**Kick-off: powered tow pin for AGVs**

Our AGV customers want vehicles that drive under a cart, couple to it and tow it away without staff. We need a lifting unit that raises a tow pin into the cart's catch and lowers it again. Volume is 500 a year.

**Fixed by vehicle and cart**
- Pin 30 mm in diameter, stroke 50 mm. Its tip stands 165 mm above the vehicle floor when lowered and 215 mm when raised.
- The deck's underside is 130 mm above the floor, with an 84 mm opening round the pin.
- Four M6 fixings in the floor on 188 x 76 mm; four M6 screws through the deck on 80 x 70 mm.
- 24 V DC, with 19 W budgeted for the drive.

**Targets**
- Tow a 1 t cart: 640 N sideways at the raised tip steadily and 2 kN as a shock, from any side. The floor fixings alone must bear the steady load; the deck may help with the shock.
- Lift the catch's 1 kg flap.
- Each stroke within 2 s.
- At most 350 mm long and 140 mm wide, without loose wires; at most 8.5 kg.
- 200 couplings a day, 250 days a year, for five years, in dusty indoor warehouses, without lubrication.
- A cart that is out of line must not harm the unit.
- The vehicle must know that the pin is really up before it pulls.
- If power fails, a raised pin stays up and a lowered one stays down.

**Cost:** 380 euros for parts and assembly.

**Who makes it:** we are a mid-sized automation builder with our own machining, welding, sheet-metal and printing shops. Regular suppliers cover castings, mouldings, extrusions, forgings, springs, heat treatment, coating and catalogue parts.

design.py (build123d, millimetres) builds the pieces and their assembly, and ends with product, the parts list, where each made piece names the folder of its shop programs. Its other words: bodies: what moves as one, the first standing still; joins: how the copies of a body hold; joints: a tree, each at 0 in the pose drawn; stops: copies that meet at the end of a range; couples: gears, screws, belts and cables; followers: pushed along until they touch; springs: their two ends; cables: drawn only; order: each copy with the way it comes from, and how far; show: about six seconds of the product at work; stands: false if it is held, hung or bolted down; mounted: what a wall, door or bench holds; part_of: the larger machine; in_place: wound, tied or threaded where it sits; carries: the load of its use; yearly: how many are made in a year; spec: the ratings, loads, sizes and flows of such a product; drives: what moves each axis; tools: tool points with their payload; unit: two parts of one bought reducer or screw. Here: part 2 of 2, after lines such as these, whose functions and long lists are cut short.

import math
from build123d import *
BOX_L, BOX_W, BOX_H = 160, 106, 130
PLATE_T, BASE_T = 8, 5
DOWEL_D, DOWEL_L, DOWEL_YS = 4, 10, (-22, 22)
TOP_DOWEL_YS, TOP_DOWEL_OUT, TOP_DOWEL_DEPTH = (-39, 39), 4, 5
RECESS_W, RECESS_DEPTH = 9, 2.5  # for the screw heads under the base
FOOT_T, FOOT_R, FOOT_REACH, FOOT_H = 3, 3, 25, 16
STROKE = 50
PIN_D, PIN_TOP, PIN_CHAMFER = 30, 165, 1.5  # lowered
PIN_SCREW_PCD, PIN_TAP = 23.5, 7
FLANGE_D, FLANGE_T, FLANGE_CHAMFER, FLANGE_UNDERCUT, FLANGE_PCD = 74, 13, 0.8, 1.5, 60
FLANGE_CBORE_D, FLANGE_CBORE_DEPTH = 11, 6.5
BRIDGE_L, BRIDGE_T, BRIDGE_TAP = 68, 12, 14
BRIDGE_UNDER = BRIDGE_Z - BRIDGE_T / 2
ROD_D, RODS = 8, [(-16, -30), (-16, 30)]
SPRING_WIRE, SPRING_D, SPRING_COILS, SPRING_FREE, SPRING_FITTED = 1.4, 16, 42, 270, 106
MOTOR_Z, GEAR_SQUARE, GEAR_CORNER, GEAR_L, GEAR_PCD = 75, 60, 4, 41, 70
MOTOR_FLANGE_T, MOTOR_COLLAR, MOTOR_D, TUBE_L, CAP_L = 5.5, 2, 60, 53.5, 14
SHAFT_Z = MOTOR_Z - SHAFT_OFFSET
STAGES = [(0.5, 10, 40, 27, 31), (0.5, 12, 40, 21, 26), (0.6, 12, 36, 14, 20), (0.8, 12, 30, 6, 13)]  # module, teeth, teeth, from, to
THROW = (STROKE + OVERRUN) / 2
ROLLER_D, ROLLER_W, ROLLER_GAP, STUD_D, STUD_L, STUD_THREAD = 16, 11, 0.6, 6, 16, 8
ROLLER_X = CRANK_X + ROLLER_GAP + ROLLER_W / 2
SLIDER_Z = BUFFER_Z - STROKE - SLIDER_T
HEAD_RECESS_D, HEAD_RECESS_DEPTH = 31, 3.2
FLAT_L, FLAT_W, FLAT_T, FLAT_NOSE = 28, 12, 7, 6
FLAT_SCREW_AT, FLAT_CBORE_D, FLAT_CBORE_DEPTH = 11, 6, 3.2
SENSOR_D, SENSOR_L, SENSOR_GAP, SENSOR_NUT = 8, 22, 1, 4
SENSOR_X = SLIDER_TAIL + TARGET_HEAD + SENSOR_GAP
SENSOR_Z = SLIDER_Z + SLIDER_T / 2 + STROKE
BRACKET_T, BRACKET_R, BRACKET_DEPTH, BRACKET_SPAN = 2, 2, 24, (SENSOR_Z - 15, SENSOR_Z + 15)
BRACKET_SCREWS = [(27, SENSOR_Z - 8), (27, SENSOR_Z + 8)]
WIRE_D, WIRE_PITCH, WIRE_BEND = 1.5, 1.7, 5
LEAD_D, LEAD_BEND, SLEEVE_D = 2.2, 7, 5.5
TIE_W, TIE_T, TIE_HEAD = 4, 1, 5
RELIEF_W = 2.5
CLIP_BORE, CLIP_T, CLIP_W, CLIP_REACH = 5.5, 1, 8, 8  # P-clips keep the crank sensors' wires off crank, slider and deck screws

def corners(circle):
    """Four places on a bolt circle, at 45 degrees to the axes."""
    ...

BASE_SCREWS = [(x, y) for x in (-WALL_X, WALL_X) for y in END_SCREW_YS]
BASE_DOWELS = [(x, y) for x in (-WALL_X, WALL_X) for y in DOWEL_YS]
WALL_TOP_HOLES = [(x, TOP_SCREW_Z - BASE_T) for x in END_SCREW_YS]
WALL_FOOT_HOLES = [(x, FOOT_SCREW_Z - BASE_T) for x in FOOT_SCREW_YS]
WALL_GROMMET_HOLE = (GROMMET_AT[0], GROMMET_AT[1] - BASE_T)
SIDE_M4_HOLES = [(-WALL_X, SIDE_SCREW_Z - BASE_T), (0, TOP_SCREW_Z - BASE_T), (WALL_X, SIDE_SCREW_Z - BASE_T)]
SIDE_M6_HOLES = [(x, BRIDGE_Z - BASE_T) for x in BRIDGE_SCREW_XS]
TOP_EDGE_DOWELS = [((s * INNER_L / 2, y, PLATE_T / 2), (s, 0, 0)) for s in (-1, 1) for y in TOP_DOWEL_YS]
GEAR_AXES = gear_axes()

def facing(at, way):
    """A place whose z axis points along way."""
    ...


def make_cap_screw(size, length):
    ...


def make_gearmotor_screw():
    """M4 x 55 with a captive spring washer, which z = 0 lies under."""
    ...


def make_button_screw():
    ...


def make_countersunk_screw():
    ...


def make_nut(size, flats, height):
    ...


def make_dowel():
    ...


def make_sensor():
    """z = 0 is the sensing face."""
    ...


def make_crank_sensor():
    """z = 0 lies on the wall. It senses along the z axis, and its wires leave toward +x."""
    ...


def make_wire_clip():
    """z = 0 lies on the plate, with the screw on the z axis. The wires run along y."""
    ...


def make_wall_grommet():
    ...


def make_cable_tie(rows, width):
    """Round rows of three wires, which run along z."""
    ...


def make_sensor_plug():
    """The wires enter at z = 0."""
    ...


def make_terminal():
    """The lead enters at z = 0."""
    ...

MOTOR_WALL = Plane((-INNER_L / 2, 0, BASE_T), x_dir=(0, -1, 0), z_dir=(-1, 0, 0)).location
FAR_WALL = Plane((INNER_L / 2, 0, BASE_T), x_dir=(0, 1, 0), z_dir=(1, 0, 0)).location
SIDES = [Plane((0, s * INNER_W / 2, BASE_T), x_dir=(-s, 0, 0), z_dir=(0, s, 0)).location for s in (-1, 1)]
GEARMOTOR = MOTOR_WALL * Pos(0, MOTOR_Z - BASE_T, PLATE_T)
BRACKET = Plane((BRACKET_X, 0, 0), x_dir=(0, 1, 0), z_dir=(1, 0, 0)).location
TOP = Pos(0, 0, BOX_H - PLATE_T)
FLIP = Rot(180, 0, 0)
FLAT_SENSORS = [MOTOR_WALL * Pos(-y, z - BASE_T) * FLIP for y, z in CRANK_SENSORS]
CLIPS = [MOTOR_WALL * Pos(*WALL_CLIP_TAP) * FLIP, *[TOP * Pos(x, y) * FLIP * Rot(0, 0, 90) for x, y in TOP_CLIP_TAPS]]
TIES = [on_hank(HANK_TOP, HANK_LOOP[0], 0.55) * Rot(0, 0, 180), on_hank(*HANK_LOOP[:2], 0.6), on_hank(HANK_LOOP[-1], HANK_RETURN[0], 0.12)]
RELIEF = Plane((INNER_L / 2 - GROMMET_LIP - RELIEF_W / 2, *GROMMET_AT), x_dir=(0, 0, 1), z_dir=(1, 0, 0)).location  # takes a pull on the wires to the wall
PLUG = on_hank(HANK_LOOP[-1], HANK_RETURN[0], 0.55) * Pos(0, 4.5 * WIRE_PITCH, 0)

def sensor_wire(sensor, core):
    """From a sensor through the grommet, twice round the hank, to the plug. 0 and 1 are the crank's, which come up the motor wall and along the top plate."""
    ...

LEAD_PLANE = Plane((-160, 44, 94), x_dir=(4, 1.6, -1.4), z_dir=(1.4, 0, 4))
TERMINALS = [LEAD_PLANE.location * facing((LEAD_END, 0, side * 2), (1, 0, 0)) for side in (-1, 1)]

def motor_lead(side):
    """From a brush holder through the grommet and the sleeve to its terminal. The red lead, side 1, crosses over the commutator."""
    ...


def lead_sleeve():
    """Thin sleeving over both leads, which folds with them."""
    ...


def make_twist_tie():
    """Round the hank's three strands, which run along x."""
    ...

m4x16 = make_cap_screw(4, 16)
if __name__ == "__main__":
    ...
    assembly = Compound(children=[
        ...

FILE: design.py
        facing((SENSOR_X, 0, SENSOR_Z), (1, 0, 0)) * make_sensor(),  # Sensor-1
        *[BRACKET * Pos(0, SENSOR_Z, at) * make_nut(SENSOR_D, 13, SENSOR_NUT) for at in (-SENSOR_NUT, BRACKET_T)],  # Sensor nut
        *[sensor * make_crank_sensor() for sensor in FLAT_SENSORS],  # Crank sensor
        *[clip * make_wire_clip() for clip in CLIPS],  # Wire clip
        FAR_WALL * Pos(*WALL_GROMMET_HOLE) * make_wall_grommet(),  # Wall grommet-1
        RELIEF * make_cable_tie(3, RELIEF_W),  # Relief tie-1
        *[tie * make_cable_tie(6, TIE_W) for tie in TIES],  # Cable tie
        PLUG * make_sensor_plug(),  # Sensor plug-1
        LEAD_PLANE.location * make_twist_tie(),  # Twist tie-1
        *[terminal * make_terminal() for terminal in TERMINALS],  # Lead terminal
        *[Pos(x, y, 0) * make_dowel() for x, y in BASE_DOWELS],  # Dowel
        *[TOP * facing(*mouth) * Pos(0, 0, TOP_DOWEL_OUT - DOWEL_L) * make_dowel() for mouth in TOP_EDGE_DOWELS],  # Top dowel
        *[Pos(x, y, RECESS_DEPTH) * FLIP * make_button_screw() for x, y in BASE_SCREWS],  # Base screw
        *[Pos(x, y, 0) * FLIP * make_countersunk_screw() for x, y in RODS + [(0, 0)]],  # Rod screw
        *[Pos(x, y, BRIDGE_UNDER + BRIDGE_T) * m4x16 for x, y in RODS],  # Bridge screw
        *[wall * Pos(x, y, PLATE_T) * m4x16 for wall in (MOTOR_WALL, FAR_WALL) for x, y in WALL_TOP_HOLES],  # End screw
        *[side * Pos(x, y, PLATE_T) * m4x16 for side in SIDES for x, y in SIDE_M4_HOLES],  # Side screw
        *[side * Pos(x, y, PLATE_T) * make_cap_screw(6, 20) for side in SIDES for x, y in SIDE_M6_HOLES],  # Middle screw
        *[wall * Pos(x, y, PLATE_T + FOOT_T) * make_cap_screw(5, 10) for wall in (MOTOR_WALL, FAR_WALL) for x, y in WALL_FOOT_HOLES],  # Foot screw
        *[Pos(x, y, BOX_H + FLANGE_T - FLANGE_CBORE_DEPTH) * make_cap_screw(6, 14) for x, y in corners(FLANGE_PCD)],  # Flange screw
        *[Pos(x, y, SLIDER_Z + HEAD_RECESS_DEPTH) * FLIP * make_cap_screw(3, 10) for x, y in corners(PIN_SCREW_PCD)],  # Pin screw
        *[GEARMOTOR * Pos(x, y, GEAR_L + MOTOR_FLANGE_T) * make_gearmotor_screw() for x, y in corners(GEAR_PCD)],  # Gearmotor screw
        *[BRACKET * Pos(x, y, BRACKET_DEPTH - BRACKET_T) * FLIP * make_cap_screw(4, 8) for x, y in BRACKET_SCREWS],  # Bracket screw
        *[sensor * Pos(FLAT_SCREW_AT, 0, FLAT_T - FLAT_CBORE_DEPTH) * make_cap_screw(3, 8) for sensor in FLAT_SENSORS],  # Sensor screw
        *[clip * Pos(0, 0, 2 * CLIP_T) * make_cap_screw(3, 6) for clip in CLIPS],  # Clip screw
    ])


def copies(name, last, first=1):
    return [f"{name}-{k}" for k in range(first, last + 1)]


def put(names, way, travel):
    return {"put": names, "from": way, "travel": travel}


BLACK, GREY, PALE, DARK_STEEL = "#121315 paint", "#575a62 paint", "#cfd2d2 paint", "#5c5b60 steel"
GEARMOTOR_NAME = "brushed DC gear motor 24 V 10 W 0.8 A 3000 rpm with spur gearbox 100:1, 60 mm frame, keyed shaft 8 x 32"
GEARMOTOR_PARTS = {  # count, material, finish, grams each
    "Gearhead case": (1, "aluminium A380", GREY, 185),
    "Gearhead lid": (1, "aluminium A380", "aluminium", 34),
    "Gear pin": (3, "steel", "steel", 2),
    "First gear": (1, "steel", "steel", 12),
    "Second gear": (1, "steel", "steel", 15),
    "Third gear": (1, "steel", "steel", 21),
    "Output shaft": (1, "steel", "steel", 46),
    "Output front bearing": (1, "bearing steel 100Cr6", "steel", 7),
    "Output rear bearing": (1, "bearing steel 100Cr6", "steel", 2),
    "Motor flange": (1, "aluminium A380", PALE, 75),
    "Motor tube": (1, "steel", GREY, 190),
    "Motor cap": (1, "aluminium A380", PALE, 66),
    "Magnet": (2, "ferrite", "dark grey", 62),
    "Tie bolt": (2, "steel", "zinc steel", 7),
    "Armature": (1, "steel", "steel", 215),
    "Winding": (1, "copper", "copper", 95),
    "Rotor front bearing": (1, "bearing steel 100Cr6", "steel", 12),
    "Rotor rear bearing": (1, "bearing steel 100Cr6", "steel", 8),
    "Brush card": (1, "phenolic laminate", "brown plastic", 1.6),
    "Brush holder": (2, "brass", "brass", 3),
    "Brush": (2, "carbon", "black", 1),
    "Motor grommet": (1, "rubber", "black rubber", 1),
}
GEAR_NAMES = ["Armature-1", "First gear-1", "Second gear-1", "Third gear-1", "Output shaft-1"]
GEAR_JOINTS = ["rotor", "first gear", "second gear", "third gear", "crank"]
ROLLER_NAME = "needle cam follower KR16, 16 x 11, stud M6"
WIPER_NAME = "light wiper ring 30 x 36 x 4, NBR lip in a steel case"
ABOVE, BELOW, MOTOR_END, FAR_END, FRONT, BACK = [0, 0, 1], [0, 0, -1], [-1, 0, 0], [1, 0, 0], [0, -1, 0], [0, 1, 0]

product = {
    "name": "AGV lifting unit, 50 mm stroke",
    "yearly": 500,
    "pieces": {
        "Base plate": {"folder": "base_plate", "material": "mild steel S235", "finish": BLACK},
        "Motor wall": {"folder": "motor_wall", "material": "mild steel S235", "finish": BLACK},
        "Far wall": {"folder": "far_wall", "material": "mild steel S235", "finish": BLACK},
        "Top plate": {"folder": "top_plate", "material": "mild steel S235", "finish": BLACK},
        "Side plate": {"folder": "side_plate", "material": "aluminium 6061-T6", "finish": BLACK},
        "Foot": {"folder": "foot", "material": "structural steel S355", "finish": BLACK},
        "Bridge": {"folder": "bridge", "material": "aluminium 6061-T6", "finish": "aluminium"},
        "Guide flange": {"folder": "guide_flange", "material": "steel C45", "finish": DARK_STEEL},
        "Guide rod": {"folder": "guide_rod", "material": "hardened shaft steel", "finish": "steel"},
        "Spring rod": {"folder": "spring_rod", "material": "free-cutting steel 11SMnPb30", "finish": "blackened steel"},
        "Spring": {"folder": "spring", "material": "spring steel", "finish": "steel"},
        "Pin": {"folder": "pin", "material": "steel C45", "finish": DARK_STEEL},
        "Slider": {"folder": "slider", "material": "steel C45", "finish": "blackened steel"},
        "Slider bush": {"folder": "slider_bush", "material": "phosphor bronze", "finish": "bronze"},
        "Crank": {"folder": "crank", "material": "steel C45", "finish": "blackened steel"},
        "Sensor bracket": {"folder": "sensor_bracket", "material": "steel DC01", "finish": "zinc steel"},
        **{name: {"bought": GEARMOTOR_NAME, "material": material, "finish": finish, "grams": grams}
           for name, (_, material, finish, grams) in GEARMOTOR_PARTS.items()},
        "Roller stud": {"bought": ROLLER_NAME, "material": "bearing steel 100Cr6", "finish": "steel", "grams": 10,
                        "threads": [{"male": True, "d": STUD_D, "pitch": 1, "from": [0, 0, STUD_THREAD - STUD_L], "to": [0, 0, -STUD_L]}]},
        "Roller": {"bought": ROLLER_NAME, "material": "bearing steel 100Cr6", "finish": "steel", "grams": 9},
        "Roller nut": {"bought": "ISO7040 M6"},
        "Key": {"bought": "parallel key DIN 6885 A 2x2x16", "material": "steel C45", "finish": "steel", "grams": 0.5},
        "Set screw": {"bought": "ISO4026 M4x6", "finish": "blackened steel"},
        "Guide bush": {"bought": "self-lubricating wrapped plain bush ISO 3547, 30 x 34 x 20, PTFE-lined", "material": "PTFE on sintered bronze, steel-backed", "finish": "tin", "grams": 29},
        "Wiper case": {"bought": WIPER_NAME, "material": "steel", "finish": "zinc steel", "grams": 2.3},
        "Wiper lip": {"bought": WIPER_NAME, "material": "rubber NBR", "finish": "black rubber", "grams": 0.9},
        "Buffer": {"bought": "polyurethane buffer ring 8 x 20 x 6, 80 Shore A", "material": "TPU", "finish": "#c98a2b rubber", "grams": 2},
        "Target screw": {"bought": "ISO4017 M5x8"},
        "Sensor": {"bought": "inductive proximity sensor M8x1, NPN, 2 mm, 24 V 10 mA", "material": "brass", "finish": "nickel", "grams": 8,
                   "threads": [{"male": True, "d": SENSOR_D, "pitch": 1, "from": [0, 0, 1], "to": [0, 0, SENSOR_L - 3]}]},
        "Sensor nut": {"bought": "ISO4035 M8x1"},
        "Crank sensor": {"bought": "flat inductive proximity sensor 28 x 12 x 7, NPN, 4 mm, 24 V 10 mA", "material": "PBT-GF30", "finish": "black plastic", "grams": 4},
        "Wire clip": {"bought": "nylon P-clip 5.5 for M3", "material": "PA6", "finish": "white plastic", "grams": 0.4},
        "Wall grommet": {"bought": "rubber grommet for a 10 mm hole", "material": "rubber", "finish": "black rubber", "grams": 1},
        "Relief tie": {"bought": "cable tie 2.5 x 100, as strain relief", "material": "PA6", "finish": "white plastic", "grams": 0.2},
        "Cable tie": {"bought": "cable tie 4 x 100", "material": "PA6", "finish": "white plastic", "grams": 0.4},
        "Sensor plug": {"bought": "keyed 9-way plug, 3 mm pitch, 5 A", "material": "PA6", "finish": "black plastic", "grams": 2.5},
        "Twist tie": {"bought": "twist tie", "material": "PVC", "finish": "black plastic", "grams": 0.2},
        "Lead terminal": {"bought": "crimp tab terminal 2.8 x 0.8, 5 A", "material": "brass", "finish": "tin", "grams": 0.3},
        "Dowel": {"bought": "ISO2338 4x10"},
        "Top dowel": {"bought": "ISO2338 4x10"},
        "Gearmotor screw": {"bought": "socket cap screw M4x55 with captive spring washer", "material": "steel", "finish": "blackened steel", "grams": 6.5,
                            "threads": [{"male": True, "d": 4, "pitch": 0.7, "from": [0, 0, -34], "to": [0, 0, -54]}]},
        **{name: {"bought": size, "finish": "blackened steel"} for name, size in {
            "Base screw": "ISO7380 M4x10", "Rod screw": "ISO10642 M4x12", "Bridge screw": "ISO4762 M4x16", "End screw": "ISO4762 M4x16",
            "Side screw": "ISO4762 M4x16", "Middle screw": "ISO4762 M6x20", "Foot screw": "ISO4762 M5x10", "Flange screw": "ISO4762 M6x14",
            "Pin screw": "ISO4762 M3x10", "Bracket screw": "ISO4762 M4x8", "Sensor screw": "ISO4762 M3x8", "Clip screw": "ISO4762 M3x6"}.items()},
    },
    "bodies": {
        "frame": ["Base plate-1"],
        "pin": ["Pin-1", "Slider-1", "Target screw-1", *copies("Slider bush", 2), *copies("Pin screw", 4)],
        "crank": ["Output shaft-1", "Crank-1", "Key-1", "Set screw-1", "Roller stud-1", "Roller nut-1"],
        "roller": ["Roller-1"],
        "rotor": ["Armature-1", "Winding-1"],
        **{joint: [name] for joint, name in zip(GEAR_JOINTS[1:-1], GEAR_NAMES[1:-1])},
    },
    "joins": [
        *[[ring, "Guide flange-1", "press"] for ring in [*copies("Guide bush", 2), "Wiper case-1"]],
        *[[buffer, rod, "press"] for buffer, rod in zip(copies("Buffer", 2), copies("Guide rod", 2))],
        *[[bush, "Slider-1", "press"] for bush in copies("Slider bush", 2)],
        *[[dowel, "Base plate-1", "press"] for dowel in copies("Dowel", 4)],
        *[[dowel, "Top plate-1", "press"] for dowel in copies("Top dowel", 4)],
    ],
    "joints": [
        *[{"name": joint, "type": "hinge", "on": "frame", "moves": joint, "at": list((GEARMOTOR * Pos(axis) * Pos(0, 0, GEAR_L / 2)).position), "axis": [1, 0, 0]}
          for joint, axis in zip(GEAR_JOINTS, GEAR_AXES)],
        {"name": "roller", "type": "hinge", "on": "crank", "moves": "roller", "at": [ROLLER_X, 0, SHAFT_Z - THROW], "axis": [1, 0, 0]},
        # The crank parks the pin at 0, and takes it 0.8 lower on the way into and out of the detent. A load on the pin sinks it onto the base.
        {"name": "lift", "type": "slide", "on": "frame", "moves": "pin", "at": [0, 0, BOX_H], "axis": [0, 0, 1], "range": [BASE_T - SLIDER_Z, STROKE]},
    ],
    "stops": [
        {"joint": "lift", "at": BASE_T - SLIDER_Z, "between": ["Slider-1", "Base plate-1"]},
        {"joint": "lift", "at": STROKE, "between": ["Slider-1", "Buffer-1"]},
    ],
    "couples": [{"follows": GEAR_JOINTS[k], "drive": GEAR_JOINTS[k + 1], "ratio": -STAGES[k][2] / STAGES[k][1], "between": GEAR_NAMES[k:k + 2], "unit": True}
                for k in (3, 2, 1, 0)],
    # The spring holds the rail against the roller until the slider meets the buffers. The roller only pushes down, so a blocked pin waits
    # on its spring while the crank goes to the top and parks there.
    "followers": [{"joint": "lift", "between": ["Slider-1", "Roller-1"], "toward": 1}],
    "springs": [{"copy": "Spring-1", "from": ["frame", [0, 0, BASE_T]], "to": ["pin", [0, 0, BASE_T + SPRING_FITTED]]}],
    # With friction 0.08 in the bushes the pin withdraws from a cart that leans on it with 90 N. It is not meant to under the full tow: the
    # vehicle stops and backs off a few millimetres first.
    "drives": [{"joint": "crank", "by": ["Motor tube-1", "Armature-1"], "rated": 2, "peak": 2, "speed": 132, "brake": False}],
    "tools": [{"on": "Pin-1", "at": [0, 0, PIN_TOP], "payload_kg": 1}],  # a catch's flap, against 20 N that the spring has to spare at the top; the pin's work is towing
    # One rail: 24 V from the vehicle, behind its 2 A slow fuse. The unit has no board, brake or encoder.
    # Motor: the vehicle's driver feeds it through the red and the black 0.75 mm2 lead and their two terminals, limits it to 0.8 A, shorts it
    # to stop, and gives up after 3 s. It is poled so that the roller leaves the bottom toward +y, which is the way the crank sensors are set for.
    # The vehicle's emergency stop opens that feed; a raised pin then stays up on its spring, and a lowered one stays in the detent.
    # Three sensors, 10 mA each: brown to +24 V, blue to 0 V, black to an NPN input of the vehicle, all through the plug.
    # Crank sensor 1 (bottom) and Crank sensor 2 (top) stop the motor, whatever the pin does. With the crank at the bottom the pin is down for sure.
    # Sensor 1 sees the slider at the top: the pin is up in its catch, and the vehicle may pull.
    "cables": [
        {"d": LEAD_D, "finish": "#c8202e plastic", "through": motor_lead(1)},
        {"d": LEAD_D, "finish": "black plastic", "through": motor_lead(-1)},
        {"d": SLEEVE_D, "finish": "black plastic", "through": lead_sleeve()},
        *[{"d": WIRE_D, "finish": colour, "through": sensor_wire(sensor, core)}
          for sensor in range(3) for core, colour in enumerate(("black plastic", "#1f5fb0 plastic", "#2a1c16 plastic"))],
    ],
    "order": [
        {"put": ["Base plate-1"]},
        put(copies("Dowel", 4), ABOVE, 15),
        put([*copies("Guide rod", 2), "Spring rod-1"], ABOVE, 10),
        put(copies("Rod screw", 3), BELOW, 20),
        put(["Spring-1"], ABOVE, 110),  # at its free length
        {"group": "carriage", "steps": [
            {"put": ["Slider-1"]},
            put(copies("Slider bush", 2), ABOVE, 25),
            put(["Pin-1"], ABOVE, 20),
            put(copies("Pin screw", 4), BELOW, 20),
            put(["Target screw-1"], FAR_END, 15),
        ]},
        put(["@carriage"], ABOVE, 125),
        put(copies("Buffer", 2), ABOVE, 20),
        put(["Bridge-1"], ABOVE, 100),
        put(copies("Bridge screw", 2), ABOVE, 90),
        {"group": "hood", "steps": [
            {"put": ["Top plate-1"]},
            put(copies("Top dowel", 2), MOTOR_END, 15),
            put(copies("Top dowel", 4, 3), FAR_END, 15),
            {"group": "drive", "steps": [
                {"put": ["Motor wall-1"]},
                put([*copies("Crank sensor", 2), "Wire clip-1"], FAR_END, 15),
                put([*copies("Sensor screw", 2), "Clip screw-1"], FAR_END, 20),
                put([copy for name, (count, *_) in GEARMOTOR_PARTS.items() for copy in copies(name, count)], MOTOR_END, 45),
                put(copies("Gearmotor screw", 4), MOTOR_END, 130),
                put(["Key-1"], ABOVE, 10),
                {"group": "crank", "steps": [
                    {"put": ["Crank-1"]},
                    put(["Roller stud-1", "Roller-1"], FAR_END, 20),
                    put(["Roller nut-1"], MOTOR_END, 15),
                ]},
                put(["@crank"], FAR_END, 25),  # flush with the shaft's end
                put(["Set screw-1"], ABOVE, 12),
            ]},
            put(["@drive"], MOTOR_END, 45),
            put(copies("End screw", 3), MOTOR_END, 20),
            put(copies("Wire clip", 3, 2), BELOW, 15),
            put(copies("Clip screw", 3, 2), BELOW, 15),
            {"group": "sensor wall", "steps": [
                {"put": ["Sensor bracket-1"]},
                put(["Sensor-1"], MOTOR_END, 20),
                put(["Sensor nut-1"], MOTOR_END, 15),
                put(["Sensor nut-2"], FAR_END, 16),
                put(["Far wall-1"], FAR_END, 20),
                put(copies("Bracket screw", 2), MOTOR_END, 30),
                put(["Wall grommet-1"], FAR_END, 15),
            ]},
            put(["@sensor wall"], FAR_END, 45),
            put(copies("End screw", 6, 4), FAR_END, 20),
            {"put": ["Relief tie-1"], "in_place": "tied"},
        ]},
        put(["@hood"], ABOVE, 170),
        put(copies("Base screw", 6), BELOW, 20),
        {"group": "guide", "steps": [
            {"put": ["Guide flange-1"]},
            put(["Guide bush-1"], ABOVE, 35),  # each bush is pressed by a stepped mandrel, whose collar stops on the face round the bore
            put(["Guide bush-2"], BELOW, 30),
            put(["Wiper case-1", "Wiper lip-1"], ABOVE, 15),
        ]},
        put(["@guide"], ABOVE, 100),
        put(copies("Flange screw", 4), ABOVE, 45),
        put(["Side plate-1"], FRONT, 20),  # the bridge is clamped where the flange's barrel has set it
        put(copies("Side screw", 3) + copies("Middle screw", 3), FRONT, 25),
        put(["Side plate-2"], BACK, 20),
        put(copies("Side screw", 6, 4) + copies("Middle screw", 6, 4), BACK, 25),
        put(["Foot-1"], MOTOR_END, 20),
        put(copies("Foot screw", 2), MOTOR_END, 30),
        put(["Foot-2"], FAR_END, 20),
        put(copies("Foot screw", 4, 3), FAR_END, 30),
        put(["Sensor plug-1"], BACK, 60),
        put(copies("Lead terminal", 2), BACK, 40),
        {"put": [*copies("Cable tie", 3), "Twist tie-1"], "in_place": "tied"},
    ],
    "show": [
        {"move": {"crank": 180}, "seconds": 1.4, "steady": True},
        {"move": {"crank": 180}, "seconds": 1},
        {"move": {"crank": 360}, "seconds": 1.4, "steady": True},
        {"move": {"crank": 720}, "seconds": 2.7, "steady": True},
    ],
    "carries": [{"on": ["Pin-1"], "newtons": 640, "way": [1, 0, 0]}],
    "stands": False,
    "mounted": [*copies("Foot", 2), "Top plate-1"],  # the feet alone bear the steady tow; a shock needs the four screws in the deck too
    "part_of": "automated guided vehicle",
    "spec": {
        "grams": 6500,
        "volts": 24,
        "watts": 19,
        "mates": [["Foot-1", "holes 76"], ["Foot-2", "holes 76"], ["Top plate-1", "holes 80"], ["Top plate-1", "holes 70"]],
        "work": [{"drive": "crank", "by": "motor", "out": "lift", "travel": STROKE, "newtons": 10, "rated": 2000}],
        "loads": [  # the shock of a 1 t cart on the raised tip, along and across, and the gearhead's limit
            {"on": "Pin-1", "newtons": 2000, "way": [1, 0, 0], "at": [0, 0, PIN_TOP + STROKE]},
            {"on": "Pin-1", "newtons": 2000, "way": [0, 1, 0], "at": [0, 0, PIN_TOP + STROKE]},
            {"joint": "crank", "newton_metres": 2},
        ],
    },
}
